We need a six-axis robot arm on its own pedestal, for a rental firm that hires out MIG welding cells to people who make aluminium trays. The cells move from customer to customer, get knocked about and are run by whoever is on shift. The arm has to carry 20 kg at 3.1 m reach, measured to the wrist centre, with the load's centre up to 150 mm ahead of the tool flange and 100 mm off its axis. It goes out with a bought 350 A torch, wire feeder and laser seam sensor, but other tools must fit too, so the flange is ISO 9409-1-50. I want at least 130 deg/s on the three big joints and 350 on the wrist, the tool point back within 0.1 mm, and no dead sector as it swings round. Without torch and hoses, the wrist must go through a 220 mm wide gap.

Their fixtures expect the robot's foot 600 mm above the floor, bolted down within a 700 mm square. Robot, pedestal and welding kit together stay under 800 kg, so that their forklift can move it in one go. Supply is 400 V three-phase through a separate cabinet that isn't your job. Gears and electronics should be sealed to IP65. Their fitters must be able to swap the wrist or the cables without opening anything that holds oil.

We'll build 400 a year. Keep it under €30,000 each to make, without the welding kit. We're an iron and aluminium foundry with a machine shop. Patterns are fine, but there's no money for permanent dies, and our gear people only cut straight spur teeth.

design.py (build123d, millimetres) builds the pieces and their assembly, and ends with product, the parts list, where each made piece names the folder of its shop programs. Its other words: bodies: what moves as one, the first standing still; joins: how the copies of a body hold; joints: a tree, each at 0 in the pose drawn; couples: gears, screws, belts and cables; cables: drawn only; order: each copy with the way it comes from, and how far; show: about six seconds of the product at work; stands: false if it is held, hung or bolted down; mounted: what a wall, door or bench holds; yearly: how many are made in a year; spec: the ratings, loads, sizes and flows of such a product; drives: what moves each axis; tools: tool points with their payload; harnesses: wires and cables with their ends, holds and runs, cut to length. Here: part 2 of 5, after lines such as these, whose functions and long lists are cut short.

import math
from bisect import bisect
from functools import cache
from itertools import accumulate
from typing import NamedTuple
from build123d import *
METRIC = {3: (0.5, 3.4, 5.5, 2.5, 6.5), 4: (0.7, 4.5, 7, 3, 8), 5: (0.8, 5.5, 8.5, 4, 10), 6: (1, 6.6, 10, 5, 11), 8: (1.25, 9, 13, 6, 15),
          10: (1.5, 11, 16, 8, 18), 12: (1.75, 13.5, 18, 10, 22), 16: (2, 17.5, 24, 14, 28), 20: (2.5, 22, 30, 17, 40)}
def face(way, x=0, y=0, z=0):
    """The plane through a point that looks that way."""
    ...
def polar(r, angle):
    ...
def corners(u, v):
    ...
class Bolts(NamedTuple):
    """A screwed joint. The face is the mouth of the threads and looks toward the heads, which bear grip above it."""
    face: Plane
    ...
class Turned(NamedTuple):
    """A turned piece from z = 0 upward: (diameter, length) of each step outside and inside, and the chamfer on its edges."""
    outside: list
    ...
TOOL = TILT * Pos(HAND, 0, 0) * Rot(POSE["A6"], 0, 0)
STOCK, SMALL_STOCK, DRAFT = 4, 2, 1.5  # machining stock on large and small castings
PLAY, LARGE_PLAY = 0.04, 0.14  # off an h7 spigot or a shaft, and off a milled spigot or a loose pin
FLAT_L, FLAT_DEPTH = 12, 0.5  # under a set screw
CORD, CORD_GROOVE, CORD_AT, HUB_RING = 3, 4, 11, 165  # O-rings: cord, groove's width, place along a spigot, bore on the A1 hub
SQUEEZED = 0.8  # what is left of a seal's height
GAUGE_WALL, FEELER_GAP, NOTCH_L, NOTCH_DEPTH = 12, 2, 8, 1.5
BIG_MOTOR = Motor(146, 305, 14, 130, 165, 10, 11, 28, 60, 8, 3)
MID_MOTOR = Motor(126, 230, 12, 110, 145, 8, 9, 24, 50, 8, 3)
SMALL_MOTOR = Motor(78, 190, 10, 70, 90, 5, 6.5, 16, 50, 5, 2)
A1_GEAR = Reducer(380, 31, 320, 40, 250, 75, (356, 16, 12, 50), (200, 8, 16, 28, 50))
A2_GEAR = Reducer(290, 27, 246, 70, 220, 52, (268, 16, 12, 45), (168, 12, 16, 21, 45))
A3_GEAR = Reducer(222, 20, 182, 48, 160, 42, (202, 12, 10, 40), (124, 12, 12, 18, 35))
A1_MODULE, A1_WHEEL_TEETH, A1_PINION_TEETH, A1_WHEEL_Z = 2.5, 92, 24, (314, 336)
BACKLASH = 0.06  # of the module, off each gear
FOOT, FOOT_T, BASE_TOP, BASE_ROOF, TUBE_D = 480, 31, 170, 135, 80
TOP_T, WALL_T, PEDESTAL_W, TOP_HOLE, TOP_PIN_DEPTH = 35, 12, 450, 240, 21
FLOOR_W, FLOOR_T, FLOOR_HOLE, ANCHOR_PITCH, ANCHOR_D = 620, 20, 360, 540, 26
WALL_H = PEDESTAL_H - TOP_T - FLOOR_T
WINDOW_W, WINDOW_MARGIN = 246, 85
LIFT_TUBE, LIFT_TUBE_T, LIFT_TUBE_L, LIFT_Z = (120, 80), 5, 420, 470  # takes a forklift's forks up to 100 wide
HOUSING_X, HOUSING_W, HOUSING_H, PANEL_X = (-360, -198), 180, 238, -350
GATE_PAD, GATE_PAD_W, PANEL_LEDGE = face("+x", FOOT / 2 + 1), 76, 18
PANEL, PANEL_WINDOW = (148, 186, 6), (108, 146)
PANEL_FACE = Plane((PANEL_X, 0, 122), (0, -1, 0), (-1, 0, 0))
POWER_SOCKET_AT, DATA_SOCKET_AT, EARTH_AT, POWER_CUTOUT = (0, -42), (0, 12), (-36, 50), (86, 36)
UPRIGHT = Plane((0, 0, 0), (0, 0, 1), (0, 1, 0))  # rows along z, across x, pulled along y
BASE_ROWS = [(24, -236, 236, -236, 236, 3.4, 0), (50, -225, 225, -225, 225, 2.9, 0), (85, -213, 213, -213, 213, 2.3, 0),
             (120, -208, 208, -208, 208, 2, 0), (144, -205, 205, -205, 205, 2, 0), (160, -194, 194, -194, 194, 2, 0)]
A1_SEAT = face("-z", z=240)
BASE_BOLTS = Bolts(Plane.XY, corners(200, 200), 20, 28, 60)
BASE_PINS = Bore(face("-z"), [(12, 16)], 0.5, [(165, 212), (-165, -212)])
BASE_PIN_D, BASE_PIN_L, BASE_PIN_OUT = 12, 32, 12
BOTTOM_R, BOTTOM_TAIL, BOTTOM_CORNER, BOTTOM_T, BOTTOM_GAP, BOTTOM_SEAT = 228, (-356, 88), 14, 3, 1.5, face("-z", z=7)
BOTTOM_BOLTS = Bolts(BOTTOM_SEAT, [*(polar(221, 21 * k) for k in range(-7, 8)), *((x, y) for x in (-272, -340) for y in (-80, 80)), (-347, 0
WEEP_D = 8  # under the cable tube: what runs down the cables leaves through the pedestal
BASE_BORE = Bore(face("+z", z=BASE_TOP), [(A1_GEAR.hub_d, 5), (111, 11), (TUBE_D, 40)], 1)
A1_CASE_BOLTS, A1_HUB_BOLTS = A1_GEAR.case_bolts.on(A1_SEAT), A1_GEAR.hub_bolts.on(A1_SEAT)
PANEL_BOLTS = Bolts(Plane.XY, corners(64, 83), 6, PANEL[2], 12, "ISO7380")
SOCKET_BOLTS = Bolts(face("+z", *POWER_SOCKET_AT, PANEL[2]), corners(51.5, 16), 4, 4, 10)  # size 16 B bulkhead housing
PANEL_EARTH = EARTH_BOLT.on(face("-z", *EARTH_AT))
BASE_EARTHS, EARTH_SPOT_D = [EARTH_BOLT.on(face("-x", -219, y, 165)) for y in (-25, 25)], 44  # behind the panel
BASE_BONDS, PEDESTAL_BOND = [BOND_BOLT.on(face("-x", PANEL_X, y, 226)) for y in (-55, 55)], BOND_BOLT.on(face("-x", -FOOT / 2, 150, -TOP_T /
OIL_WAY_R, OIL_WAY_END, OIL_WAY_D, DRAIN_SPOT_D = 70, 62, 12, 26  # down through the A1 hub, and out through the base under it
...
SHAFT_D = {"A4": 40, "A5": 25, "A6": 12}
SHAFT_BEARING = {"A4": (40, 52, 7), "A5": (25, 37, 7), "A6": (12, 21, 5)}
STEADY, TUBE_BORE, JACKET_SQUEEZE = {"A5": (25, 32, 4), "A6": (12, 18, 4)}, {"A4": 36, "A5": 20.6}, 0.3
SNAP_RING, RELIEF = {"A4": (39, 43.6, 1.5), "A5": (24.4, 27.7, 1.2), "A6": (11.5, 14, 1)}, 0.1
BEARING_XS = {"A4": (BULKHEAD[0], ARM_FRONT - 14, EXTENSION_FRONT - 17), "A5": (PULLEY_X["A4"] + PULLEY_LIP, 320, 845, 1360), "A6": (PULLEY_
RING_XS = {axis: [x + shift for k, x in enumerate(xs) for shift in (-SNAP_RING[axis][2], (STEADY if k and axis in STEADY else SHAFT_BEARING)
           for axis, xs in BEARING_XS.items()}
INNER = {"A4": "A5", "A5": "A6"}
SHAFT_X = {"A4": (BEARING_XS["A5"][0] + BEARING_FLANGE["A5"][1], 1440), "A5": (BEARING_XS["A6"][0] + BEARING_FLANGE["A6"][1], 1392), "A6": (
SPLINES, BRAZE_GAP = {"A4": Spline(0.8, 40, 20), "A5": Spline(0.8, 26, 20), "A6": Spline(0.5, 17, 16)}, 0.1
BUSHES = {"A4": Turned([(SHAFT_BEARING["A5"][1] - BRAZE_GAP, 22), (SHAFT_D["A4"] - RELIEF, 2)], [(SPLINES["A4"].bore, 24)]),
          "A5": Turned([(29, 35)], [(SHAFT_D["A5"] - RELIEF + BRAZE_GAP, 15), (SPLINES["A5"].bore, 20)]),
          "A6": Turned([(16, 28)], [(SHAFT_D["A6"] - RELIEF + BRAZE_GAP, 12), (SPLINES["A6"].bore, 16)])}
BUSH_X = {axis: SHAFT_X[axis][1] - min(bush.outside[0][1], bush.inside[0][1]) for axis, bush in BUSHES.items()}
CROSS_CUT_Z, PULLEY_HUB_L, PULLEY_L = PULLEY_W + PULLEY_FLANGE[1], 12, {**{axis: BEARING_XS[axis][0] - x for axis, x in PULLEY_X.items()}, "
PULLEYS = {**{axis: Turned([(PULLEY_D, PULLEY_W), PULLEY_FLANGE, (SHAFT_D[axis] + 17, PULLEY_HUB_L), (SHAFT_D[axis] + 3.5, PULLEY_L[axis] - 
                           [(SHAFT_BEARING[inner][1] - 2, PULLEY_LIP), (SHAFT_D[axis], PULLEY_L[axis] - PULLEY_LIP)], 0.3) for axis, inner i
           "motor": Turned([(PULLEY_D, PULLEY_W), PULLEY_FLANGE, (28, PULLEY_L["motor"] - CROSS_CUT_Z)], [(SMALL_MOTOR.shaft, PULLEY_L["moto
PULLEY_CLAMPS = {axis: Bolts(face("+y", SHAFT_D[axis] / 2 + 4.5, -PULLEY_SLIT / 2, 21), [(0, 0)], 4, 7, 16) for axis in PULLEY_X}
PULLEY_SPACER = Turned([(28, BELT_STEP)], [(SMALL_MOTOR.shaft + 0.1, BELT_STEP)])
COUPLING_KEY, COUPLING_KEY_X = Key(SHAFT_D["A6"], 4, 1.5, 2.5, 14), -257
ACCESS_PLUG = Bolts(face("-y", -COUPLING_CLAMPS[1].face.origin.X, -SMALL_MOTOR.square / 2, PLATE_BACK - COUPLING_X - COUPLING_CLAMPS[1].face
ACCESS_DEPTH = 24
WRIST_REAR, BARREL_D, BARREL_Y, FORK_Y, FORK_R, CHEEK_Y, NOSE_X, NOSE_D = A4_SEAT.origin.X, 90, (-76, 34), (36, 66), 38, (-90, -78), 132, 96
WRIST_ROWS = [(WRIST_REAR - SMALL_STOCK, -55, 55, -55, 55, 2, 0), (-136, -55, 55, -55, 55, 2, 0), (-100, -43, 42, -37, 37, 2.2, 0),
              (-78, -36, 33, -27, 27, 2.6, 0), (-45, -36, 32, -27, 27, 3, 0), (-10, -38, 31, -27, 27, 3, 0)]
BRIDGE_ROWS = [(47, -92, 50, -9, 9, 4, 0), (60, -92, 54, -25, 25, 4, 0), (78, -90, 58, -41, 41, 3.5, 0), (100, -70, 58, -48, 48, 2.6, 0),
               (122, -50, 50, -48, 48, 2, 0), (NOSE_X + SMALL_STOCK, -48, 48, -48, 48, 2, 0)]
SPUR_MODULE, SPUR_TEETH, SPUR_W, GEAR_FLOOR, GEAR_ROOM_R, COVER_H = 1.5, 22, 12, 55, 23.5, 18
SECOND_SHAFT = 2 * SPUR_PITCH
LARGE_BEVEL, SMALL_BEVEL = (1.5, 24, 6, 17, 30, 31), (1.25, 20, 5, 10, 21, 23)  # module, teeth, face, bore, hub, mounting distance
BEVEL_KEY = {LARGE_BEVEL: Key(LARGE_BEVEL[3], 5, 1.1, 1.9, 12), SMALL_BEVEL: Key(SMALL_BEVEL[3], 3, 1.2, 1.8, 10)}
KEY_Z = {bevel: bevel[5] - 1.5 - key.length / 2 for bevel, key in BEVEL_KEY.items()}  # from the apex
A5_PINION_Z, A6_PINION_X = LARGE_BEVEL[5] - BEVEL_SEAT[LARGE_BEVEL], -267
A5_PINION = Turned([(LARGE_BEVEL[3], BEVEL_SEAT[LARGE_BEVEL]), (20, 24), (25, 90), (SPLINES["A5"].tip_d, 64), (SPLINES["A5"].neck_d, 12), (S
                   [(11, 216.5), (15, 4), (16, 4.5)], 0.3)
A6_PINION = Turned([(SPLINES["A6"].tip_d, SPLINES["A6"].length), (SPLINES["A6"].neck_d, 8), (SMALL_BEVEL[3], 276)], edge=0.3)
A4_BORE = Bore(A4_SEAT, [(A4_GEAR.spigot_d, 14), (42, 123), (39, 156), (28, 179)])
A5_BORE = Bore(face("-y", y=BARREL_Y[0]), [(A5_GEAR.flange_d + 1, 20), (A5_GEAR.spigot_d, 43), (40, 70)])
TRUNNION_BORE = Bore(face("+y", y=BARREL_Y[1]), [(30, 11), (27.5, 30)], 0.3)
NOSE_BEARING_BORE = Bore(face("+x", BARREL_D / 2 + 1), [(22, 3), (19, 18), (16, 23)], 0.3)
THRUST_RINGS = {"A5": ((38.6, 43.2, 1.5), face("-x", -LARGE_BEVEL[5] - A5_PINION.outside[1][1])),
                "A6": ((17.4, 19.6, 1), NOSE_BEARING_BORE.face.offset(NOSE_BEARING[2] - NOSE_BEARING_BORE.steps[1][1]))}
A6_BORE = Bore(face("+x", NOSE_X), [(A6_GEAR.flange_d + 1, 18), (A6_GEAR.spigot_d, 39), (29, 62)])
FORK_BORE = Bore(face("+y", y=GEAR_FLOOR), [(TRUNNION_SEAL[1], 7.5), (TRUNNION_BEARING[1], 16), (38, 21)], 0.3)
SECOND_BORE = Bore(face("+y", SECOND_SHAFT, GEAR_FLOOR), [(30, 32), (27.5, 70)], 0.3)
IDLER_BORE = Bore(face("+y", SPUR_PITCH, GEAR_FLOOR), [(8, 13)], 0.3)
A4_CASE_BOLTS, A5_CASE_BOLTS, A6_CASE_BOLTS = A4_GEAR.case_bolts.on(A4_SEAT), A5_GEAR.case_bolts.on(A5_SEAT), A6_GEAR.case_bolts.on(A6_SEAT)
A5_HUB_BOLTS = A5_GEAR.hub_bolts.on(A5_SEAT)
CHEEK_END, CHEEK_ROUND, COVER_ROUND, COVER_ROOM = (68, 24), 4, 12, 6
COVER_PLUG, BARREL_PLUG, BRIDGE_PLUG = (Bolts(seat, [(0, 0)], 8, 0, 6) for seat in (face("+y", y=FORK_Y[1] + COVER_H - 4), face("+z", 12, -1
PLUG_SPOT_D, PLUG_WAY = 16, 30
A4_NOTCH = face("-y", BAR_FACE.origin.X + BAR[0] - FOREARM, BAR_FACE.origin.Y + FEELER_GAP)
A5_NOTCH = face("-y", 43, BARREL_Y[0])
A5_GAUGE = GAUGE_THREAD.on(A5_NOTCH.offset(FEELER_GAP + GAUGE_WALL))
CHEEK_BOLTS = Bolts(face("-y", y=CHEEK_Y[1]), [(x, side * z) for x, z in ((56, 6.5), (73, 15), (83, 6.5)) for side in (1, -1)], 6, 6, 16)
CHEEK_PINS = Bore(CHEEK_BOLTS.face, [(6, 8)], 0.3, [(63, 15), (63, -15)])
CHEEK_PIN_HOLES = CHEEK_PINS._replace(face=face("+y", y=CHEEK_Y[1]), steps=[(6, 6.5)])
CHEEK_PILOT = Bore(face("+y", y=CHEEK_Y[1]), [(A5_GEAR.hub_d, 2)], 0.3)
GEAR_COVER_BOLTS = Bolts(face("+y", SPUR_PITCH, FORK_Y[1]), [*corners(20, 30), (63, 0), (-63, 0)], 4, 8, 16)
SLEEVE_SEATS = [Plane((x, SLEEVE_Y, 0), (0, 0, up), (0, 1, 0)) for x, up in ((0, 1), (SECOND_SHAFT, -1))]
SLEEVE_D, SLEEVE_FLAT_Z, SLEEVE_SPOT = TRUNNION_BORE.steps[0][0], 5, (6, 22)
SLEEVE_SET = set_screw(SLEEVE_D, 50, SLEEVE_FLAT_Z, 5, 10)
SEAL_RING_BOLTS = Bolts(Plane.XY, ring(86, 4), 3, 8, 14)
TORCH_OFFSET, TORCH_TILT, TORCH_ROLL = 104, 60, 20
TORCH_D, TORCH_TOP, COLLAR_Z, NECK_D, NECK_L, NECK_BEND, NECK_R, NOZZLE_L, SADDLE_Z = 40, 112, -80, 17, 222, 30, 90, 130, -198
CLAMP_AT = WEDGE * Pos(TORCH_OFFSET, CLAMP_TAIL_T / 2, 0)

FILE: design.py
CLAMP_BOLTS = Bolts(face("+y", 35, -1), [(0, 16), (0, -16)], 5, 11, 20)
TORCH = TOOL * CLAMP_AT * Rot(0, 0, TORCH_ROLL)
NOZZLE = Pos(-NECK_R, 0, -NECK_L) * Rot(0, NECK_BEND, 0) * Pos(NECK_R, 0, 0)
SADDLE, SENSOR_PLATE_T = (42, 26, 34), 5
SADDLE_BOLTS = Bolts(face("-y", y=0.5 - NECK_D / 2), corners(15, 10), 4, SENSOR_PLATE_T + 0.5, 16)
SENSOR_MOUNT = Pos(0, -NECK_D / 2, SADDLE_Z) * Rot(0, NECK_BEND, 0) * Rot(90, 0, 0)  # x away from the nozzle, y up along it
SENSOR, SENSOR_AT = (96, 96, 44), (84, 112)
SENSOR_BOLTS = Bolts(face("+z", *SENSOR_AT), [(-34, 10), (-34, -32)], 5, SENSOR_PLATE_T, 12)
SENSOR_SOCKET, SENSOR_NIPPLE = face("+y", 22, SENSOR[1] / 2 + 12, -SENSOR[2] / 2), face("+y", -36, SENSOR[1] / 2 - 12, -SENSOR[2] / 2)
SENSOR_PLATE = [(-26, -26), (30, -26), (30, 6), (62, 14), (62, 134), (32, 134), (32, 250), (-14, 230), (-14, 40), (-26, 26)]
SENSOR_SLOTS, SENSOR_SLOT = [(8, 28), (48, 28)], (12, 4.5)
FEEDER_OUT, FEEDER_IN = face("+x", FEEDER[0] / 2 + 30, 15, 84), face("-x", -FEEDER[0] / 2 - 20, -20, 110)
FEEDER_AUX = face("+x", FEEDER[0] / 2 + 10, 40, 116)
FEEDER_BAIL, FEEDER_KNOB = [(-78, 186), (-66, 208), (95, 204), (155, 170), (195, 128), (172, 104)], (-56, 45)


# ---------------------------------------------------------------- sculpted bodies
def section(x, y0, y1, z0, z1, n, mid, slope):
    """The outline across X at x. n: 2 an ellipse, 6 nearly square. Both halves lean in from mid by slope, the draft."""
    y, half, edges = (y0 + y1) / 2, (y1 - y0) / 2, []
    for high, power in zip((z1 - mid, z0 - mid), n):
        lean = min(slope * abs(high), 0.6 * half)
        turns = [k * math.pi / 400 for k in range(401)]
        rise = [abs(math.sin(t)) ** (2 / power) if 0 < k < 400 else 0 for k, t in enumerate(turns)]
        fine = [Vector(x, y + (half - lean * r) * math.copysign(abs(math.cos(t)) ** (2 / power), math.cos(t)), mid + high * r) for t, r in zip(turns, rise)]
        run = [0, *accumulate((b - a).length for a, b in zip(fine, fine[1:]))]
        spots = [(bisect(run, s := run[-1] * k / 12) - 1, s) for k in range(1, 12)]
        points = [fine[0], *(fine[i] + (fine[i + 1] - fine[i]) * ((s - run[i]) / (run[i + 1] - run[i])) for i, s in spots), fine[-1]]
        ways = [Vector(0, -lean, way * high).normalized() * (run[-1] / 12) for way in (1, -1)]
        edges.append(Edge.make_spline(points, ways, parameters=list(range(13)), scale=False))
    return Wire(edges)


def rounded(row, depth, how):
    """Rows that close an end over depth, as a barrel about "y" or "z"."""
    x, y0, y1, z0, z1, n, mid = row
    y, out = (y0 + y1) / 2, []
    for f in (0.12, 0.2, 0.3, 0.4, 0.5, 0.6, 0.7, 0.8, 0.87, 0.93, 0.97, 0.99, 1):
        fy, fz = {"y": (1, f), "z": (f, 1 - (1 - f) ** 4 * 1.3)}[how]
        out.append((x + depth * (1 - math.sqrt(1 - f * f)), y + (y0 - y) * fy, y + (y1 - y) * fy, mid + (z0 - mid) * fz, mid + (z1 - mid) * fz, n, mid))
    return out


def even(rows):
    """Rows at even steps, on curves that pass through the given ones and never overshoot them."""
    flat = [(*r[:5], *(r[5] if isinstance(r[5], tuple) else (r[5], r[5])), r[6]) for r in rows]
    steps = [math.hypot(b[0] - a[0], max(abs(v - u) for u, v in zip(a[1:5], b[1:5]))) for a, b in zip(flat, flat[1:])]
    rates = [[(v - u) / h for u, v in zip(a, b)] for a, b, h in zip(flat, flat[1:], steps)]
    slopes = [rates[0], *([2 * p * q / (p + q) if p * q > 0 else 0 for p, q in zip(a, b)] for a, b in zip(rates, rates[1:])), rates[-1]]
    out, count = [], min(max(round(sum(steps) / 25), 14), 60)
    for i in range(count):
        s, k = i * sum(steps) / (count - 1), 0
        while k < len(steps) - 1 and s > steps[k]:
            s, k = s - steps[k], k + 1
        t, h = s / steps[k], steps[k]
        r = [(1 + 2 * t) * (1 - t) ** 2 * a + t * (1 - t) ** 2 * h * p + t * t * (3 - 2 * t) * b + t * t * (t - 1) * h * q
             for a, b, p, q in zip(flat[k], flat[k + 1], slopes[k], slopes[k + 1])]
        out.append((*r[:5], (r[5], r[6]), r[7]))
    return out


def body(rows, wall=0, start=None, end=None, draft=1.5, at=Plane.XY):
    """A smooth solid through rows; with wall, the room inside it. start, end: (depth, "y" or "z") closes that end as a barrel."""
    rows = [(r[0], r[1] + wall, r[2] - wall, r[3] + wall, r[4] - wall, *r[5:]) for r in rows]
    if start:
        rows = rounded((rows[0][0] + wall, *rows[0][1:]), start[0] - wall, start[1]) + rows[1:]
    if end:
        rows = rows[:-1] + rounded((rows[-1][0] - wall, *rows[-1][1:]), wall - end[0], end[1])[::-1]
    rows = even(rows)
    near = [(rows[max(k - 1, 0)], rows[min(k + 1, len(rows) - 1)]) for k in range(len(rows))]
    steep = [min(math.hypot(1, max(abs(b[1] - a[1]), abs(b[2] - a[2])) / (b[0] - a[0])), 4) for a, b in near]
    return Solid.make_loft([at * section(*r, math.tan(math.radians(draft)) * s) for r, s in zip(rows, steep)])


def pear(y, r, x2, z2, r2):
    """The outline at y round a circle on the Y axis and a second circle."""
    way, far = math.atan2(z2, x2), math.hypot(x2, z2)
    open_by = math.acos((r - r2) / far)
    first = [Vector(r * math.cos(a), y, r * math.sin(a)) for a in (way + open_by, way + math.pi, way - open_by)]
    second = [Vector(x2 + r2 * math.cos(a), y, z2 + r2 * math.sin(a)) for a in (way - open_by, way, way + open_by)]
    return Wire([Edge.make_three_point_arc(*first), Edge.make_line(first[2], second[0]), Edge.make_three_point_arc(*second), Edge.make_line(second[2], first[0])])


def pear_body(rows):
    """A joint's housing through pear-shaped outlines; it is widest at the parting, y = 0."""
    halves = [r for r in rows if r[0] <= 0], [r for r in rows if r[0] >= 0]
    back, front = (Solid.make_loft([pear(*r) for r in half]) for half in halves)
    return back.fuse(front)


# ---------------------------------------------------------------- sketches and features
CUT = Mode.SUBTRACT
UP = (Align.CENTER, Align.CENTER, Align.MIN)


def outline(points, plane=Plane.XY, r=0):
    with BuildSketch(plane) as sketch:
        with BuildLine():
            Polyline(*points, close=True)
        make_face()
        if r:
            fillet(sketch.vertices(), r)
    return sketch.sketch


def oblong(plane, w, h, r=0, at=(0, 0)):
    with BuildSketch(plane) as sketch, Locations(at):
        RectangleRounded(w, h, r) if r else Rectangle(w, h)
    return sketch.sketch


def spanning(plane, u0, u1, v0, v1, r=0):
    return oblong(plane, u1 - u0, v1 - v0, r, ((u0 + u1) / 2, (v0 + v1) / 2))


def slot(plane, length, r):
    """From the plane's origin along its x."""
    with BuildSketch(plane) as sketch, Locations((length / 2, 0)):
        SlotCenterToCenter(length, 2 * r)
    return sketch.sketch


def drum(plane, d, start, end, spots=((0, 0),), mode=Mode.ADD):
    with Locations(plane.offset(start)), Locations(*spots):
        Cylinder(d / 2, end - start, align=UP, mode=mode)


def boss(plane, d, start, end, spots=((0, 0),), draft=3, mode=Mode.ADD):
    """A cast boss, d across at its end."""
    with Locations(plane.offset(start)), Locations(*spots):
        Cone(d / 2 + (end - start) * math.tan(math.radians(draft)), d / 2, end - start, rotation=(0, 0, 37), align=UP, mode=mode)


def block(x0, x1, y0, y1, z0, z1, mode=Mode.ADD):
    extrude(spanning(Plane.XY.offset(z0), x0, x1, y0, y1), z1 - z0, mode=mode)


def spun(points, plane=Plane.XY, mode=Mode.ADD):
    """Revolves (radius, height) points about the plane's normal."""
    revolve(outline(points, Plane(plane.origin, plane.x_dir, -plane.y_dir)), Axis(plane.origin, plane.z_dir), mode=mode)


def flank(steps, edge, way):
    """(radius, z) along the outside (way 1) or the inside (-1) of a turned piece, with its chamfers."""
    points, z = [], 0
    for k, (d, length) in enumerate(steps):
        drops = [way * (d - steps[j][0]) / 2 if 0 <= j < len(steps) else 9 for j in (k - 1, k + 1)]
        low, high = (edge if drop > 2 * edge else 0 for drop in drops)
        points += [(d / 2 - way * low, z), (d / 2, z + low), (d / 2, z + length - high), (d / 2 - way * high, z + length)]
        z += length
    return list(dict.fromkeys(points))


def turn(piece):
    inside = flank(piece.inside, piece.edge, -1) or [(0, 0), (0, piece.length)]
    spun(flank(piece.outside, piece.edge, 1) + inside[::-1])


def leads(bore):
    """The lead-in of each step of a bore; a step under a narrow ledge or deep down has none."""
    return [bore.lead, *(bore.lead if above[0] - below[0] > 4 * bore.lead + 2 and above[1] < 50 else 0 for above, below in zip(bore.steps, bore.steps[1:]))]


def bored(*bores):
    for bore in bores:
        points, top = [(0, 0)], 0
        for (d, depth), lead in zip(bore.steps, leads(bore)):
            points += [(d / 2 + lead, -top), (d / 2, -top - lead), (d / 2, -depth)]
            top = depth
        for spot in bore.spots:
            spun([*dict.fromkeys(points), (0, -top)], Plane(bore.face.location * Pos(*spot)), CUT)


def tapped(*joints):
    for bolts in joints:
        drum(bolts.face, bolts.size, -bolts.thread, 0, bolts.spots, CUT)
        drum(bolts.face, bolts.size - bolts.pitch, -bolts.drilled, -bolts.thread, bolts.spots, CUT)


def tapped_through(bolts, thickness):
    drum(bolts.face, bolts.size, -thickness, 0, bolts.spots, CUT)


def cleared(bolts, sunk=0):
    """Clearance holes, counterbored or spot-faced through sunk above the heads' seats."""
    drum(bolts.face, METRIC[bolts.size][1], 0, bolts.grip, bolts.spots, CUT)
    if sunk:
        drum(bolts.face, METRIC[bolts.size][4], bolts.grip, bolts.grip + sunk, bolts.spots, CUT)


def spot_faced(bolts, d, above=12):
    """Threads under spot faces in a cast surface."""
    drum(bolts.face, d, 0, above, bolts.spots, CUT)
    tapped(bolts)


def faced(plane, d, stock=2 * STOCK):
    drum(plane, d, 0, stock, mode=CUT)


def keyway(key, start, end):
    """DIN 6885, in a hub; for a motor's key or a loose one."""
    block(0, key.shaft / 2 + key.key_out + 0.3, -key.key / 2, key.key / 2, start, end, CUT)


def key_outline(key, z=0):
    straight = key.length - key.key
    return slot(Plane((key.shaft / 2 - key.sunk, 0, z - straight / 2), (0, 0, 1), (1, 0, 0)), straight, key.key / 2)


def key_seat(key, z):
    extrude(key_outline(key, z), key.sunk + 1, mode=CUT)


def notch(plane):
    """A zeroing notch of 90 degrees along the plane's x."""
    levels = [Plane(plane.location * Pos(-NOTCH_L / 2, 0, z)) for z in (0.05 - NOTCH_DEPTH, 1)]
    loft([slot(level, NOTCH_L, r) for level, r in zip(levels, (0.05, NOTCH_DEPTH + 1))], ruled=True, mode=CUT)


def bracket_seat(place):
    """The floor of the groove that a gauge bracket lies in."""
    return Plane(place.location * face("+y", -10).location)


def bracket_groove(place):
    extrude(slot(bracket_seat(place), BRACKET[0] + 10, BRACKET[2] / 2), 20, mode=CUT)
    tapped(BRACKET_BOLTS.on(place))


def oil_way(plug, depth):
    drum(plug.face, plug.size - plug.pitch, -depth, -plug.drilled, mode=CUT)


def cord_groove(seat_d, z):
    """Round a spigot, for an O-ring."""
    spun([(seat_d / 2 + u, z + v) for u, v in corners(SQUEEZED * CORD, CORD_GROOVE / 2)], mode=CUT)


def flat(shaft, z, length=FLAT_L):
    block(shaft / 2 - FLAT_DEPTH, shaft, -shaft, shaft, z - length / 2, z + length / 2, CUT)


def tooth_flank(module, teeth, backlash=BACKLASH):
    """(radius, half the tooth's angle) up a 20 degree involute, from root or base circle to tip."""
    pitch = module * teeth / 2
    base = pitch * math.cos(math.radians(20))
    low = max(base, pitch - 1.25 * module)
    involute = lambda r: math.tan(math.acos(base / r)) - math.acos(base / r)
    half = (math.pi / 2 - backlash) / teeth + involute(pitch)
    return [(r, math.degrees(half - involute(r))) for r in (low + (pitch + module - low) * f for f in (0, 0.15, 0.4, 0.7, 1))]


def gear_outline(module, teeth, z):
    """A spur gear with a tooth on +x."""
    side, root, step = tooth_flank(module, teeth), module * (teeth / 2 - 1.25), 360 / teeth
    with BuildSketch(Plane.XY.offset(z)) as sketch:
        with BuildLine():
            edges = []
            for at in (step * k for k in range(teeth)):
                for way in (-1, 1):
                    edges.append(Edge.make_spline([Vector(*polar(r, at + way * a)) for r, a in side]))
                    if side[0][0] > root + 0.01:
                        edges.append(Edge.make_line(polar(root, at + way * side[0][1]), polar(side[0][0], at + way * side[0][1])))
                edges.append(Edge.make_three_point_arc(*(polar(side[-1][0], at + way * side[-1][1]) for way in (-1, 0, 1))))
                edges.append(Edge.make_three_point_arc(*(polar(root, at + a) for a in (side[0][1], step / 2, step - side[0][1]))))
            add(edges)
        make_face()
    return sketch.sketch


def hobbed(module, teeth, start, end):
    with BuildPart() as gaps:
        drum(Plane.XY, module * (teeth + 4), start, end)
        extrude(gear_outline(module, teeth, start), end - start, dir=(0, 0, 1), mode=CUT)
    add(gaps.part, mode=CUT)


def spline_points(spline):
    """The broach's section for a splined hole."""
    side = tooth_flank(spline.module, spline.teeth, -0.02)
    side = [(spline.bore / 2 - 0.2, side[0][1]), *side[1:], (side[-1][0] + spline.module / 4, 0.7 * side[-1][1])]
    tooth = [(r, -a) for r, a in side] + side[::-1]
    return [polar(r, a + 360 * k / spline.teeth) for k in range(spline.teeth) for r, a in tooth]


def pocket_planes(bolts, floor):
    """The floor of the pocket at each screw head of a flange: x along the screw, z outward."""
    middle = bolts.face.offset(bolts.grip).origin
    outs = [(bolts.face.x_dir * u + bolts.face.y_dir * v).normalized() for u, v in bolts.spots]
    return [Plane(middle + out * floor, bolts.face.z_dir, out) for out in outs]


def run_outs(bolts):
    """A plane on each screw's head that looks along the driver."""
    return [Plane(plane.location * Pos(bolts.size, 0) * Rot(0, 90 - RUN_OUT, 0)) for plane in pocket_planes(bolts, math.hypot(*bolts.spots[0]))]


def head_pockets(bolts, length, width, corner, floor, run_out):
    for plane, driver in zip(pocket_planes(bolts, floor), run_outs(bolts)):
        extrude(oblong(plane, length, width, corner, (length / 2, 0)), 40, mode=CUT)
        extrude(slot(Plane(driver.location * Rot(0, 0, 180)), 20, run_out / 2), RUN_OUT_L, mode=CUT)
    cleared(bolts)


# ---------------------------------------------------------------- pedestal
def make_pedestal_top():
    with BuildPart() as top:
        extrude(oblong(Plane.XY, FOOT, FOOT, 8), -TOP_T)
        drum(Plane.XY, TOP_HOLE, -TOP_T, 0, mode=CUT)
        tapped_through(BASE_BOLTS, TOP_T)
        drum(BASE_PINS.face, BASE_PIN_D, 0, TOP_PIN_DEPTH, BASE_PINS.spots, CUT)
        tapped(PEDESTAL_BOND)
    return top.part


def make_pedestal_wall():
    with BuildPart() as wall:
        extrude(spanning(Plane.XY, -PEDESTAL_W / 2, PEDESTAL_W / 2 - WALL_T, -WALL_H / 2, WALL_H / 2), WALL_T)
        extrude(oblong(Plane.XY, WINDOW_W, WALL_H - 2 * WINDOW_MARGIN, 8), WALL_T, mode=CUT)
    return wall.part


def make_pedestal_foot():
    with BuildPart() as foot:
        extrude(oblong(Plane.XY, FLOOR_W, FLOOR_W, 20), FLOOR_T)
        extrude(oblong(Plane.XY, FLOOR_HOLE, FLOOR_HOLE, 40), FLOOR_T, mode=CUT)
        drum(Plane.XY, ANCHOR_D, 0, FLOOR_T, corners(ANCHOR_PITCH / 2, ANCHOR_PITCH / 2), CUT)
    return foot.part


def make_fork_pocket():
    with BuildPart() as pocket:
        wide, high = LIFT_TUBE
        extrude(oblong(Plane.XY, wide, high, 2 * LIFT_TUBE_T), LIFT_TUBE_L)
        extrude(oblong(Plane.XY, wide - 2 * LIFT_TUBE_T, high - 2 * LIFT_TUBE_T, LIFT_TUBE_T), LIFT_TUBE_L, mode=CUT)
    return pocket.part


# ---------------------------------------------------------------- base
@cache
def base_casting():
    with BuildPart() as casting:
        add(body(BASE_ROWS, draft=0, at=UPRIGHT))
        boss(face("-z"), 124, -150, -10, BASE_BOLTS.spots, 8, CUT)  # scallops round the bolts
        extrude(oblong(Plane.XY.offset(-STOCK), FOOT, FOOT, 24), FOOT_T + STOCK, taper=DRAFT)
        extrude(oblong(Plane.XY.offset(-STOCK), 20, GATE_PAD_W, at=(FOOT / 2 - 5, 0)), FOOT_T - 2, taper=DRAFT)
        boss(Plane.XY, 286, 150, BASE_TOP + STOCK)
        extrude(spanning(Plane.XY.offset(-STOCK), *HOUSING_X, -HOUSING_W / 2, HOUSING_W / 2, 16), HOUSING_H + 2 * STOCK, taper=1.2)
        extrude(spanning(Plane.XY, -260, -150, -86, 86, 16), BASE_ROOF + 5, taper=1.2)
    return casting.part


@cache
def base_room():
    with BuildPart() as room:
        spun([(0, -STOCK), (214, -STOCK), (210, 30), (196, 85), (190, 120), (176, BASE_ROOF), (36, BASE_ROOF), (36, 170), (0, 170)])
        extrude(spanning(Plane.XY.offset(-STOCK), -336, -150, -72, 72, 12), 128, taper=DRAFT)
        extrude(spanning(Plane.XY.offset(60), -334, -218, -70, 70, 12), 142, taper=DRAFT)
        extrude(oblong(PANEL_FACE.offset(20), *PANEL_WINDOW, 12), -48)
        drum(Plane.XY, 72, 160, BASE_TOP + STOCK)
    return room.part


def bottom_outline(r, end, half_w):
    """Round under the base, with a tail under the connector housing."""
    with BuildSketch(BOTTOM_SEAT) as sketch:
        Circle(r)
        Rectangle(-end, 2 * half_w, align=(Align.MAX, Align.CENTER))
        fillet(sketch.vertices().filter_by_position(Axis.X, end - 1, 0), BOTTOM_CORNER)
    return sketch.sketch


def bottom_recess():
    return bottom_outline(BOTTOM_R + BOTTOM_GAP, HOUSING_X[0] - STOCK, HOUSING_W / 2 + STOCK)


def make_bottom_plate():
    with BuildPart() as plate:
        extrude(bottom_outline(BOTTOM_R, *BOTTOM_TAIL), BOTTOM_T)
        cleared(BOTTOM_BOLTS)
        drum(BOTTOM_SEAT, WEEP_D, 0, BOTTOM_T, mode=CUT)
    return plate.part


def make_base():
    with BuildPart() as base:
        add(base_casting())
        add(base_room(), mode=CUT)
        faced(face("-z"), 900)
        faced(BASE_BORE.face, 320)
        faced(face("+z", -280, 0, HOUSING_H), 300)
        block(PANEL_X - 20, PANEL_X, -HOUSING_W, HOUSING_W, PANEL_LEDGE, HOUSING_H, CUT)
        faced(GATE_PAD, 2 * GATE_PAD_W)
        extrude(bottom_recess(), BOTTOM_SEAT.origin.Z, mode=CUT)
        bored(BASE_BORE, BASE_PINS, LEVER_STOPS)
        cleared(BASE_BOLTS, 12)
        cleared(A1_HUB_BOLTS, 4)
        tapped(PANEL_BOLTS.on(PANEL_FACE), BOTTOM_BOLTS, LEVER_PIVOT, *BASE_BONDS)
        spot_faced(BASE_HOLDER, 24, 4)
        for earth in BASE_EARTHS:
            spot_faced(earth, EARTH_SPOT_D)
        spot_faced(A1_DRAIN, DRAIN_SPOT_D, 20)
        drum(face("+y", z=A1_DRAIN.face.origin.Z), OIL_WAY_D, OIL_WAY_END, A1_DRAIN.face.origin.Y, mode=CUT)
        drum(Plane.XY, OIL_WAY_D - 2, A1_DRAIN.face.origin.Z, BASE_TOP, [(0, OIL_WAY_R)], CUT)
        notch(A1_NOTCH)
    return base.part


def make_connector_panel():
    with BuildPart() as panel:
        extrude(oblong(Plane.XY, *PANEL[:2], 8), PANEL[2])
        extrude(oblong(Plane.XY, *POWER_CUTOUT, 2, POWER_SOCKET_AT), PANEL[2], mode=CUT)
        drum(Plane.XY, 20, 0, PANEL[2], [DATA_SOCKET_AT], CUT)  # M20 x 1.5
        cleared(PANEL_BOLTS)
        tapped_through(SOCKET_BOLTS, PANEL[2])
        tapped_through(PANEL_EARTH, PANEL[2])
    return panel.part


def make_cable_tube():
    with BuildPart() as tube:
        turn(CABLE_TUBE)
        cord_groove(TUBE_D, CORD_AT)
    return tube.part


def make_trailing_stop():
    """The stop pin drags it aside, so that A1 travels more than one turn."""
    with BuildPart() as lever:
        extrude(slot(Plane.XY, LEVER_L, LEVER_W / 2), LEVER_T)
        drum(Plane.XY, LEVER_BORE, 0, LEVER_T, mode=CUT)
    return lever.part


def make_stop_pin():
    with BuildPart() as pin:
        turn(STOP_PIN)
        flat(STOP_D, STOP_FLAT_Z)
    return pin.part


# ---------------------------------------------------------------- column
@cache
def column_casting():
    with BuildPart() as casting:
        add(SHOULDER * pear_body(SHOULDER_PEARS))
        floor = A2_MOTOR_SEAT.offset(-SMALL_STOCK)
        extrude(oblong(floor, HOOD[0], *HOOD), 160, taper=-1.2, mode=CUT)
        behind = [*HOOD_FROM, (-100, HOOD_FROM[1][1]), (-100, HOOD_FROM[0][1])]
        extrude(outline(behind, Plane.XY.offset(250)), 500, dir=(0, 0, 1), mode=CUT)
        extrude(oblong(floor, BIG_MOTOR.square + 4, BIG_MOTOR.square + 4, 26), 2 * SMALL_STOCK, taper=5)
        foot = A1_SEAT.origin.Z - SMALL_STOCK
        with BuildPart():
            spun([(0, foot), (SKIRT_R, foot), (SKIRT_R, SKIRT_TOP - 8), (SKIRT_R - 3, SKIRT_TOP), (SKIRT_R - 12, SKIRT_TOP + 5), (120, DECK_TOP - 6), (0, DECK_TOP + 4)])
            split(bisect_by=SKIRT_FLAT, keep=Keep.BOTTOM)
        add(body(MOTOR_PAD_ROWS, at=UPRIGHT))
        add(body(STOP_LUG_ROWS, at=Plane.XZ))
        boss(BOX_FACE, 20, -12, SMALL_STOCK, BOX_PLATE_BOLTS.spots[:2])
        boss(A1_FILLER.face, 44, -24, SMALL_STOCK)
        extrude(oblong(SKIRT_THREAD.face.offset(1), *SKIRT_PAD), -40, taper=-3)
        ledge = face("+y", A1_GAUGE_AT[0], A1_GAUGE_AT[1] + LEDGE_R, A1_GAUGE.face.origin.Z - GAUGE_WALL / 2 + 1)
        with BuildPart():
            extrude(oblong(ledge, 2 * LEDGE_R + 4, GAUGE_WALL + 2), -60, taper=-1.2)
            extrude(slot(Plane(A1_GAUGE.face.origin, (0, -1, 0)), 60, LEDGE_R), 20, both=True, mode=Mode.INTERSECT)
        high, low = ((p.X, p.Z) for p in (A2_FRONT_STOP.face.from_local_coords((u, A2_LUG_Y - A2_FRONT_STOP.face.origin.Y)) for u in (-A2_LUG_W / 2, A2_LUG_W / 2)))
        lug = [A2_LUG_FOOT, (low[0], A2_LUG_FOOT[1]), low, high, (high[0] - 14, high[1])]
        extrude(outline(lug, face("-y", y=A2_LUG_Y)), A2_LUG_Y, taper=-DRAFT)
    return casting.part


@cache
def column_rooms():
    """The A1 gear room and the shoulder's."""
    with BuildPart() as lower:
        foot, r = A1_SEAT.origin.Z - SMALL_STOCK, A1_GEAR.spigot_d / 2
        spun([(0, foot), (r - STOCK, foot), (r - STOCK, 260), (r + 2, 263), (r + 2, 276), (175, 296), (175, 318), (160, 330), (124, GEAR_ROOF - 3),
              (38, GEAR_ROOF - 3), (38, PAD_TOP), (0, PAD_TOP)])
        drum(Plane.XY, 66, 300, PAD_TOP + STOCK, [A1_MOTOR_AT])
        drum(POST_STUD.face, 30, -28, 0, mode=CUT)  # under the post
    with BuildPart() as upper:
        rows = [(-52, 138, -54, -160, 34), (20, 140, -52, -160, 40), (70, 132, -54, -158, 34), (108, 122, -56, -150, 28)]
        add(SHOULDER * Solid.make_loft([pear(*row) for row in rows]))
        drum(A2_SEAT, 300, -33, 40, mode=CUT)  # the ring that takes the reducer's screws
        drum(A2_SEAT, A2_GEAR.spigot_d - 2 * STOCK, -35, 10)
        drum(A2_SEAT, A2_GEAR.flange_d + 2 - 2 * STOCK, STOCK, A2_BORE.steps[0][1] + STOCK)
    return lower.part, upper.part

def make_column():
    with BuildPart() as column:
        add(column_casting())
        add(column_rooms(), mode=CUT)
        faced(A1_SEAT, 2 * (A1_GAUGE_R + LEDGE_R + 2))
        faced(TUBE_SEAL_BORE.face, 124)
        block(-230, -50, -50, 150, PAD_TOP, PAD_TOP + 2 * STOCK, CUT)
        extrude(spanning(BOX_FACE, *PAD_RELIEF), 3 * STOCK, mode=CUT)
        faced(A2_BORE.face, RIM_FACE_D)
        extrude(oblong(A2_MOTOR_SEAT, BIG_MOTOR.square + 8, BIG_MOTOR.square + 8, 25), STOCK, mode=CUT)
        drum(BOX_FACE, 24, 0, STOCK, BOX_PLATE_BOLTS.spots[:2], CUT)
        faced(STOP_SOCKET.face, STOP_SPOT_D)
        bored(A1_BORE, TUBE_SEAL_BORE, A1_MOTOR_BORE, A2_BORE, A2_MOTOR_BORE, STOP_SOCKET)
        tapped(A1_CASE_BOLTS, A2_CASE_BOLTS, A1_MOTOR_BOLTS, A2_MOTOR_BOLTS, BOX_PLATE_BOLTS.on(BOX_FACE), A2_FRONT_STOP)
        for thread, d in COLUMN_SPOTS:
            spot_faced(thread, d, 60)
        for plug, depth in COLUMN_OIL_WAYS:
            oil_way(plug, depth)
        drum(A2_FRONT_STOP.face, A2_FRONT_STOP.size, -1, 1, mode=CUT)  # through the lug's cast skin
        spot_faced(POST_STUD, POST_SPOT_D, 20)
        faced(A1_GAUGE.face, LEDGE_SPOT_D)
        tapped_through(A1_GAUGE, GAUGE_WALL)
        bracket_groove(A2_BRACKET)
    return column.part


def post(bar, ends):
    """Tapped at both ends, with a hole for a tommy bar."""
    with BuildPart() as part:
        turn(bar)
        tapped(*ends)
        drum(face("+x", z=bar.length / 2), TOMMY_D, -POST_SPOT_D, POST_SPOT_D, mode=CUT)
    return part.part


def make_stop_post():
    return post(POST, POST_THREADS)


def make_gauge_bracket():
    with BuildPart() as bracket:
        long, high, wide = BRACKET
        extrude(outline([(0, 0), (long, 0), (long, BRACKET_FOOT), (GAUGE_WALL, BRACKET_FOOT), (GAUGE_WALL, high), (0, high)], r=1), (wide - LARGE_PLAY) / 2, both=True)
        cleared(BRACKET_BOLTS)
        tapped_through(BRACKET_GAUGE, GAUGE_WALL)
    return bracket.part


def make_a1_pinion():
    with BuildPart() as pinion:
        turn(A1_PINION)
        hobbed(A1_MODULE, A1_PINION_TEETH, 0, A1_PINION.outside[0][1])
        keyway(BIG_MOTOR, 0, A1_PINION.length)
    return pinion.part


def make_box_plate():
    with BuildPart() as plate:
        extrude(spanning(Plane.XY, *BOX_PLATE, 6), BOX_PLATE_T)
        cleared(BOX_PLATE_BOLTS)
        tapped_through(BOX_BOLTS.on(Plane.XY.offset(BOX_PLATE_T)), BOX_PLATE_T)
    return plate.part


def make_resolver_box():
    with BuildPart() as box:
        extrude(oblong(Plane.XY, *BOX[:2], BOX_CORNER), BOX[2])
        for room in BOX_ROOMS:
            extrude(spanning(Plane.XY.offset(BOX_FLOOR), *room, BOX_CORNER), BOX[2], mode=CUT)
        tapped(LID_BOLTS)
        tapped_through(STANDOFFS, BOX_FLOOR)
        cleared(BOX_BOLTS)
        tapped_through(BOX_SOCKETS, BOX_SOCKETS.length)
        tapped_through(SPARE_PORTS, BOX_SIDE_T)
    return box.part


def make_box_lid():
    with BuildPart() as lid:
        extrude(oblong(Plane.XY, *BOX[:2], BOX_CORNER), LID_T)
        fillet(lid.edges().group_by(Axis.Z)[-1], LID_ROUND)
        extrude(oblong(Plane.XY, *LID_RECESS), SQUEEZED * GASKET_T, mode=CUT)
        cleared(LID_BOLTS._replace(face=Plane.XY), LID_T)
    return lid.part


def make_lid_gasket():
    with BuildPart() as gasket:
        extrude(oblong(Plane.XY, *GASKET), GASKET_T)
        extrude(oblong(Plane.XY, *GASKET_WINDOW), GASKET_T, mode=CUT)
        cleared(LID_BOLTS._replace(face=Plane.XY))
    return gasket.part


def make_resolver_board():
    with BuildPart() as board:
        extrude(oblong(Plane.XY, *BOARD[:2]), BOARD[2])
        drum(Plane.XY, 3.2, 0, BOARD[2], BOARD_BOLTS.spots, CUT)
    return board.part


# ---------------------------------------------------------------- link arm
@cache
def link_casting():
    with BuildPart() as casting:
        add(body(LINK_ROWS, **LINK_ENDS))
        block(-200, 400, STOCK - SHOULDER_IN, 0, -200, 200, CUT)
        block(1000, 1500, STOCK - ELBOW_IN, 0, -200, 200, CUT)
        boss(A2_NOTCH, 36, -32, STOCK - 1, draft=8)
    return casting.part


@cache
def link_room():
    with BuildPart() as room:
        add(body(LINK_ROWS, LINK_WALL, **LINK_ENDS))
        block(-200, 400, -100, 0, -200, 200, CUT)  # the hubs' bolt walls
        drum(LINK_PILOTS[1].face, 290, -25, 30, mode=CUT)
        for cover, d in ((SHOULDER_COVER_FACE, SHOULDER_COVER_D), (ELBOW_COVER_FACE, ELBOW_COVER_D)):
            drum(cover, d + 16, -15, 30, mode=CUT)  # the rim under a cover
            drum(cover, d - 35, -20, 20)
    return room.part


def make_link_arm():
    with BuildPart() as link:
        add(link_casting())
        add(link_room(), mode=CUT)
        block(-200, 400, -SHOULDER_IN, 0, -200, 200, CUT)
        block(1000, 1500, -ELBOW_IN, 0, -200, 200, CUT)
        bored(*LINK_PILOTS, *LINK_MOUTHS)
        for hub in (A2_HUB_BOLTS, A3_HUB_BOLTS):
            cleared(hub)
            faced(hub.face.offset(hub.grip), hub.seat_d)
        tapped(SHOULDER_COVER_BOLTS.on(SHOULDER_COVER_FACE), ELBOW_COVER_BOLTS.on(ELBOW_COVER_FACE), *LINK_EARTHS)
        extrude(slot(LINK_FLAT_FLOOR, LINK_FLAT[0], 10), LINK_FLAT[1], mode=CUT)
        tapped_through(LINK_HOLDER, LINK_WALL + 2)
        notch(A2_NOTCH)
        notch(A3_NOTCH)
    return link.part


def hub_cover(d, bolts):
    """One half; two close round the grommet once the cable set is in."""
    with BuildPart() as cover:
        drum(Plane.XY, d, 0, COVER_T)
        block(-d, d, -d, 0.1, 0, COVER_T, CUT)
        drum(Plane.XY, CONDUIT_HOLE, 0, COVER_T, mode=CUT)
        cleared(bolts)
    return cover.part


def make_shoulder_cover():
    return hub_cover(SHOULDER_COVER_D, SHOULDER_COVER_BOLTS)


def make_elbow_cover():
    return hub_cover(ELBOW_COVER_D, ELBOW_COVER_BOLTS)


# ---------------------------------------------------------------- arm housing and forearm
@cache
def arm_casting():
    with BuildPart() as casting:
        add(body(ARM_ROWS, at=Plane.XZ))
        add(pear_body(ELBOW_PEARS))
        add(body(FEEDER_BOSS_ROWS, at=UPRIGHT))
        add(body(KEEL_ROWS, at=Plane.XZ))
        for x, *_ in (*ARM_HOLDERS.spots, ARM_EARTH.face.origin):
            boss(Plane.XY, 24, 90, ARM_HOLDERS.face.origin.Z + SMALL_STOCK, [(x, 0)], 10)
        extrude(spanning(STOP_BLOCK_BOLTS.face.offset(SMALL_STOCK), *STOP_PAD), STOP_BLOCK_Y[0] - SMALL_STOCK + 12, taper=-DRAFT)
        boss(face("-y", y=A3_MOTOR_Y - SMALL_STOCK), CUP_D, -130, 0, draft=2, mode=CUT)
        extrude(oblong(A3_MOTOR_SEAT.offset(-SMALL_STOCK), MID_MOTOR.square + 4, MID_MOTOR.square + 4, 26), SMALL_STOCK + STOCK, taper=5)
    return casting.part


@cache
def arm_room():
    with BuildPart() as room:
        inside = [(BULKHEAD[1], *ARM_ROWS[1][1:]), *ARM_ROWS[2:-1], (ARM_FRONT - 38, -60, 105, -82, 82, 2, 0)]
        add(body(inside, ARM_WALL, at=Plane.XZ))
        rows = [(-66, 112, 102, -16, 70), (0, 121, 218, -24, 61), (74, 118, 146, -24, 72), (130, 116, 90, -18, 76), (170, 110, 56, -12, 82)]
        add(Solid.make_loft([pear(*row) for row in rows]))
        drum(A3_SEAT, 256, -30, 30, mode=CUT)  # the ring that takes the reducer's screws
        drum(A3_MOTOR_SEAT, 250, -26, 90, mode=CUT)  # the motor's wall
        extrude(spanning(STOP_BLOCK_BOLTS.face, *STOP_PAD), -33, mode=CUT)  # behind the stop block's screws
        extrude(slot(bracket_seat(A3_BRACKET).offset(STOCK), BRACKET_PAD[0], BRACKET_PAD[1] / 2), -BRACKET_PAD[2] - STOCK, mode=CUT)
        drum(A3_SEAT, A3_GEAR.spigot_d - 2 * STOCK, -32, 10)
        drum(A3_SEAT, A3_GEAR.flange_d + 2 - 2 * STOCK, STOCK, A3_BORE.steps[0][1] + STOCK)
        extrude(oblong(face("-x", BULKHEAD[0] - STOCK, 0, PLATE_Z), 186, 162, 40), BULKHEAD[0] - ARM_REAR)  # the belts' room
        extrude(oblong(face("+z", 362, 0, 60), 60, 76, 16), 64)  # under the feeder's boss
        drum(on_shafts("+x", 0), 42, ARM_REAR, ARM_FRONT + STOCK)
    return room.part


def make_arm_housing():
    with BuildPart() as arm:
        add(arm_casting())
        add(arm_room(), mode=CUT)
        faced(PLATE_BOLTS.face, 320)
        faced(REAR_BEARING_BORE.face, 68)
        faced(ARM_FRONT_BORE.face, 260)
        faced(A3_BORE.face, 520)
        faced(A3_MOTOR_SEAT, CUP_D)
        block(250, 430, -70, 70, FEEDER_Z, FEEDER_Z + 2 * STOCK, CUT)
        bored(A3_BORE, A3_MOTOR_BORE, REAR_BEARING_BORE, ARM_FRONT_BORE, EXTENSION_PINS, PLATE_PINS)
        tapped(A3_CASE_BOLTS, A3_MOTOR_BOLTS, EXTENSION_BOLTS, PLATE_BOLTS, FEEDER_PLATE_BOLTS, STOP_BLOCK_BOLTS, HATCH_BOLTS.on(HATCH_FACE))
        for thread, d in ARM_SPOTS:
            spot_faced(thread, d, 24)
        extrude(stop_block_seat(), 20, mode=CUT)
        extrude(oblong(HATCH_FACE, *HATCH_SEAT), 12, mode=CUT)
        extrude(oblong(HATCH_FACE, *HATCH_WINDOW), -HATCH_WALL, mode=CUT)
        drum(BORE_RING_FACE, BORE_RING[1], 0, BORE_RING[2] + 0.1, mode=CUT)
        bracket_groove(A3_BRACKET)
    return arm.part


def stop_block_seat():
    x0, x1, z0, z1, corner = STOP_PAD
    return spanning(STOP_BLOCK_BOLTS.face, x0 - 4, x1 + 4, z0 - 4, z1 + 4, corner + 4)


def stop_block_horn():
    ends = [stop.face.from_local_coords((side * (A3_BUFFER[0] / 2 + 2), 0)) for stop, sides in zip(A3_STOPS, ((-1, 1), (1, -1))) for side in sides]
    return outline([*((p.X, p.Z) for p in ends), STOP_BLOCK_TIP], STOP_BLOCK_BOLTS.face, 2)


def make_stop_block():
    with BuildPart() as stop:
        seat, foot, tip = STOP_BLOCK_Y
        extrude(outline(STOP_BLOCK_FOOT, STOP_BLOCK_BOLTS.face, STOP_PAD[4]), seat - foot, dir=(0, -1, 0))
        extrude(stop_block_horn(), seat - tip, dir=(0, -1, 0))
        cleared(STOP_BLOCK_BOLTS, seat - foot - STOP_BLOCK_BOLTS.grip)
        tapped(*A3_STOPS)
    return stop.part


@cache
def extension_casting():
    return body(EXTENSION_ROWS, at=Plane.XZ)


@cache
def extension_room():
    with BuildPart() as room:
        inside = [(776, -36, 98, -66, 66, 2, 0), *EXTENSION_ROWS[2:-2], (1242, -4, 104, -54, 54, 2, 0)]
        add(body(inside, EXTENSION_WALL, at=Plane.XZ))
        drum(on_shafts("+x", 0), 42, ARM_FRONT - STOCK, EXTENSION_FRONT + STOCK)
        drum(face("+x", 0, 0, SEAM_Z), 98, ARM_FRONT - STOCK, 790)
    return room.part


def make_extension():
    with BuildPart() as extension:
        add(extension_casting())
        add(extension_room(), mode=CUT)
        faced(on_shafts("-x", ARM_FRONT), 260)
        faced(EXTENSION_FRONT_BORE.face, 160)
        bored(EXTENSION_FRONT_BORE, EXTENSION_PINS.opposite, INPUT_PIN)
        head_pockets(EXTENSION_BOLTS, *EXTENSION_POCKET)
        tapped(INPUT_BOLTS)
    return extension.part


@cache
def input_casting():
    with BuildPart() as casting:
        rear, front = EXTENSION_FRONT - INPUT_SPIGOT[1] - SMALL_STOCK, INPUT_FRONT + SMALL_STOCK
        spun([(0, rear), (INPUT_D[0] / 2, rear), (INPUT_D[0] / 2, 1345), (INPUT_D[1] / 2, INPUT_FRONT - 12), (INPUT_D[1] / 2, front), (0, front)], on_shafts("+x", 0))
        extrude(spanning(BAR_FACE.offset(SMALL_STOCK), *BAR_PAD), -8, taper=-5)
    return casting.part


@cache
def input_room():
    with BuildPart() as room:
        rear, front, r = EXTENSION_FRONT - INPUT_SPIGOT[1] - SMALL_STOCK, INPUT_FRONT + SMALL_STOCK, INPUT_ROOM / 2
        spun([(0, rear), (r, rear), (r, 1332), (48, 1350), (51, 1365), (47, 1422), (r, 1433), (20, 1433), (20, front), (0, front)], on_shafts("+x", 0))
    return room.part


def make_wrist_input_housing():
    with BuildPart() as housing:
        add(input_casting())
        add(input_room(), mode=CUT)
        faced(INPUT_FRONT_BORE.face, 130)
        r, high = (INPUT_SPIGOT[0] - LARGE_PLAY) / 2, INPUT_SPIGOT[1]
        spun([(0, high), (r - 0.5, high), (r, high - 0.5), (r, 0), (70, 0), (70, 10), (0, 10)], on_shafts("-x", EXTENSION_FRONT), CUT)
        bored(INPUT_FRONT_BORE, INPUT_PIN.opposite)
        head_pockets(INPUT_BOLTS, *INPUT_POCKET)
        cleared(A4_HUB_BOLTS)
        drum(A4_HUB_BOLTS.face, 14, A4_HUB_BOLTS.grip, A4_HUB_BOLTS.grip + 4, A4_HUB_BOLTS.spots, CUT)
        faced(BAR_SEAT, BAR_SEAT_D)
        tapped_through(BAR_BOLTS.on(BAR_FACE), 12)
    return housing.part


def make_gauge_bar():
    with BuildPart() as bar:
        extrude(slot(Plane.XY, BAR[0], BAR[1] / 2), GAUGE_WALL)
        cleared(BAR_BOLTS)
        tapped_through(BAR_GAUGE, GAUGE_WALL)
    return bar.part


# ---------------------------------------------------------------- wrist drive
def make_motor_plate():
    with BuildPart() as plate:
        extrude(oblong(PLATE_BOLTS.face, PLATE[0], PLATE[1], PLATE[3]), PLATE[2])
        bored(*PLATE_BORES, PLATE_PIN_HOLES)
        for floor in BELT_CHANNELS:
            extrude(slot(floor, BELT_SPAN, CHANNEL_W / 2), CHANNEL_DEPTH, mode=CUT)
        cleared(PLATE_BOLTS)
        for bolts in PLATE_THREADS:
            tapped_through(bolts, PLATE[2])
    return plate.part


def make_motor_slide():
    with BuildPart() as slide:
        extrude(outline([*((u, -v) for u, v in SLIDE_HALF), *SLIDE_HALF[::-1]], r=5), SLIDE_T)
        drum(Plane.XY, SMALL_MOTOR.pilot + 0.2, 0, SLIDE_T, mode=CUT)
        for u, v in SLIDE_BOLTS.spots:
            extrude(slot(face("+z", u - SLIDE_TRAVEL[1], v), sum(SLIDE_TRAVEL), METRIC[SLIDE_BOLTS.size][1] / 2), SLIDE_T, mode=CUT)
        tapped_through(SLIDE_MOTOR_BOLTS, SLIDE_T)
    return slide.part


def make_belt_cover():
    with BuildPart() as cover:
        extrude(oblong(Plane.XY, *HATCH), COVER_T)
        cleared(HATCH_BOLTS)
    return cover.part


def make_motor_spacer():
    with BuildPart() as spacer:
        drum(Plane.XY, SMALL_MOTOR.pilot - PLAY, -3, 0)
        chamfer(spacer.edges().group_by(Axis.Z)[0], 0.5)
        extrude(oblong(Plane.XY, SMALL_MOTOR.square, SMALL_MOTOR.square, 6), SPACER_L)
        bored(SPACER_BORE)
        cleared(SMALL_MOTOR.bolts(Plane.XY, 0, SPACER_L))
        tapped(ACCESS_PLUG)
        oil_way(ACCESS_PLUG, ACCESS_DEPTH)
    return spacer.part


def pulley(name):
    with BuildPart() as wheel:
        turn(PULLEYS[name])
        with BuildSketch(), PolarLocations(PULLEY_D / 2 - GROOVE_DEPTH + GROOVE_W / 2 + 2, PULLEY_TEETH):
            SlotCenterToCenter(4, GROOVE_W)
        extrude(amount=PULLEY_W, mode=CUT)
        if name == "motor":
            keyway(SMALL_MOTOR, 0, PULLEYS[name].length)
        else:  # a clamp hub: cut half through behind the flange, and slit
            block(0, PULLEY_D, -PULLEY_D, PULLEY_D, CROSS_CUT_Z, CROSS_CUT_Z + PULLEY_SLIT, CUT)
            block(0, PULLEY_D, -PULLEY_SLIT / 2, PULLEY_SLIT / 2, CROSS_CUT_Z, PULLEYS[name].length, CUT)
            cleared(PULLEY_CLAMPS[name], 20)
            tapped_through(PULLEY_CLAMPS[name], 20)
    return wheel.part


def make_a4_pulley():
    return pulley("A4")


def make_a5_pulley():
    return pulley("A5")


def make_motor_pulley():
    return pulley("motor")


def make_pulley_spacer():
    with BuildPart() as spacer:
        turn(PULLEY_SPACER)
        keyway(SMALL_MOTOR, 0, PULLEY_SPACER.length)
    return spacer.part


def shaft_steps(axis):
    """From the rear: full size under the pulley or coupling and under each bearing, a groove for each snap ring, and relieved between."""
    (x, front), (groove, _, thick), steps = SHAFT_X[axis], SNAP_RING[axis], []
    for ring_x in RING_XS[axis]:
        behind = any(abs(ring_x + thick - seat) < 0.01 for seat in BEARING_XS[axis])
        start = ring_x - 0.1 * behind
        steps += [(SHAFT_D[axis] - RELIEF * (behind and bool(steps)), start - x), (groove, thick + 0.1)]
        x = start + thick + 0.1
    return [*steps, (SHAFT_D[axis] - RELIEF, front - x)]


def tube_steps(axis):
    """From the rear: the next shaft's bearing seat, the bore as drawn, and in the outer tube the seat of its spline bush."""
    if axis not in INNER:
        return []
    (rear, front), (_, seat, deep) = SHAFT_X[axis], SHAFT_BEARING[INNER[axis]]
    bush_seat = [(seat, front - BUSH_X[axis])] if axis == "A4" else []
    return [(seat, deep), (TUBE_BORE[axis], front - rear - deep - sum(long for _, long in bush_seat)), *bush_seat]


def drive_shaft(axis):
    with BuildPart() as shaft:
        rear = SHAFT_X[axis][0]
        turn(Turned(shaft_steps(axis), tube_steps(axis), 0))
        if axis == "A6":
            key_seat(COUPLING_KEY, COUPLING_KEY_X - rear)
    return shaft.part


def make_a4_shaft():
    return drive_shaft("A4")


def make_a5_shaft():
    return drive_shaft("A5")


def make_a6_shaft():
    return drive_shaft("A6")


def spline_bush(axis):
    with BuildPart() as bush:
        turn(BUSHES[axis])
        extrude(outline(spline_points(SPLINES[axis])), BUSHES[axis].length, mode=CUT)
    return bush.part


def make_a4_spline_bush():
    return spline_bush("A4")


def make_a5_spline_bush():
    return spline_bush("A5")


def make_a6_spline_bush():
    return spline_bush("A6")


# ---------------------------------------------------------------- wrist
@cache
def wrist_casting():
    with BuildPart() as casting:
        add(body(WRIST_ROWS))
        drum(Plane(origin=(0, 0, 0), x_dir=(1, 0, 1), z_dir=(0, 1, 0)), BARREL_D, BARREL_Y[0] - SMALL_STOCK, BARREL_Y[1] + SMALL_STOCK)
    return casting.part


@cache
def wrist_room():
    with BuildPart() as room:
        for bore in (A4_BORE, A5_BORE):
            for d, depth in bore.steps[:4]:
                drum(bore.face, d - 2 * SMALL_STOCK, SMALL_STOCK - depth, SMALL_STOCK)
    return room.part

def make_wrist_body():
    with BuildPart() as wrist:
        add(wrist_casting())
        faced(A4_BORE.face, 130)
        faced(A5_BORE.face, 100)
        faced(TRUNNION_BORE.face, 100)
        bored(A4_BORE, A5_BORE, TRUNNION_BORE, NOSE_BEARING_BORE)
        tapped(A4_CASE_BOLTS, A5_CASE_BOLTS)
        spot_faced(BARREL_PLUG, PLUG_SPOT_D)
        oil_way(BARREL_PLUG, PLUG_WAY)
        spot_faced(SLEEVE_SET.on(SLEEVE_SEATS[0]), *SLEEVE_SPOT)
        for (_, groove, thick), seat in THRUST_RINGS.values():
            drum(seat, groove, 0, thick + 0.1, mode=CUT)
        notch(A4_NOTCH)
        notch(A5_NOTCH)
    return wrist.part


def make_a5_pinion_shaft():
    with BuildPart() as shaft:
        module, teeth, length = SPLINES["A5"]
        turn(A5_PINION)
        hobbed(module, teeth, A5_PINION.length - length, A5_PINION.length)
        key_seat(BEVEL_KEY[LARGE_BEVEL], KEY_Z[LARGE_BEVEL] - A5_PINION_Z)
    return shaft.part


def make_a6_pinion_shaft():
    with BuildPart() as shaft:
        module, teeth, length = SPLINES["A6"]
        turn(A6_PINION)
        hobbed(module, teeth, 0, length)
        key_seat(BEVEL_KEY[SMALL_BEVEL], KEY_Z[SMALL_BEVEL] - A6_PINION_X)
    return shaft.part


@cache
def tilt_casting():
    with BuildPart() as casting:
        extrude(slot(face("+y", y=FORK_Y[0]), SECOND_SHAFT, FORK_R), FORK_Y[1] - FORK_Y[0] + SMALL_STOCK)
        fillet(casting.edges().group_by(Axis.Y)[0], 8)
        lean = FORK_R * math.tan(math.radians(DRAFT))
        wedges = [(FORK_Y[0] + lean, -FORK_R), (FORK_Y[0], 0), (FORK_Y[0] + lean, FORK_R), (0, FORK_R), (0, -FORK_R)]
        extrude(outline(wedges, face("+x")), 120, both=True, mode=CUT)
        add(body(BRIDGE_ROWS))
        block(0, 140, -100, CHEEK_Y[1] - SMALL_STOCK, -60, 60, CUT)
    return casting.part


@cache
def tilt_room():
    with BuildPart() as room:
        for d, depth in A6_BORE.steps:
            drum(A6_BORE.face, d - 2 * SMALL_STOCK, SMALL_STOCK - depth, SMALL_STOCK)
    return room.part


def make_tilting_housing():
    with BuildPart() as housing:
        add(tilt_casting())
        faced(A6_BORE.face, 120)
        faced(face("-y", 60, CHEEK_Y[1]), 140)
        faced(GEAR_COVER_BOLTS.face, 160)
        extrude(slot(face("+y", y=GEAR_FLOOR), SECOND_SHAFT, GEAR_ROOM_R), 20, mode=CUT)
        bored(A6_BORE, FORK_BORE, SECOND_BORE, IDLER_BORE, CHEEK_PINS)
        tapped(A6_CASE_BOLTS, SEAL_RING_BOLTS.on(A6_BORE.face), CHEEK_BOLTS, GEAR_COVER_BOLTS)
        spot_faced(BRIDGE_PLUG, PLUG_SPOT_D)
        oil_way(BRIDGE_PLUG, PLUG_WAY)
        spot_faced(SLEEVE_SET.on(SLEEVE_SEATS[1]), *SLEEVE_SPOT)
    return housing.part


def make_cheek():
    with BuildPart() as cheek:
        extrude(Face(pear(CHEEK_Y[0], BARREL_D / 2, CHEEK_END[0], 0, CHEEK_END[1])), CHEEK_Y[1] - CHEEK_Y[0], dir=(0, 1, 0))
        fillet(cheek.edges().group_by(Axis.Y)[0], CHEEK_ROUND)
        bored(CHEEK_PILOT, CHEEK_PIN_HOLES)
        cleared(A5_HUB_BOLTS, 6)
        cleared(CHEEK_BOLTS, 6)
        tapped_through(A5_GAUGE, GAUGE_WALL)
    return cheek.part
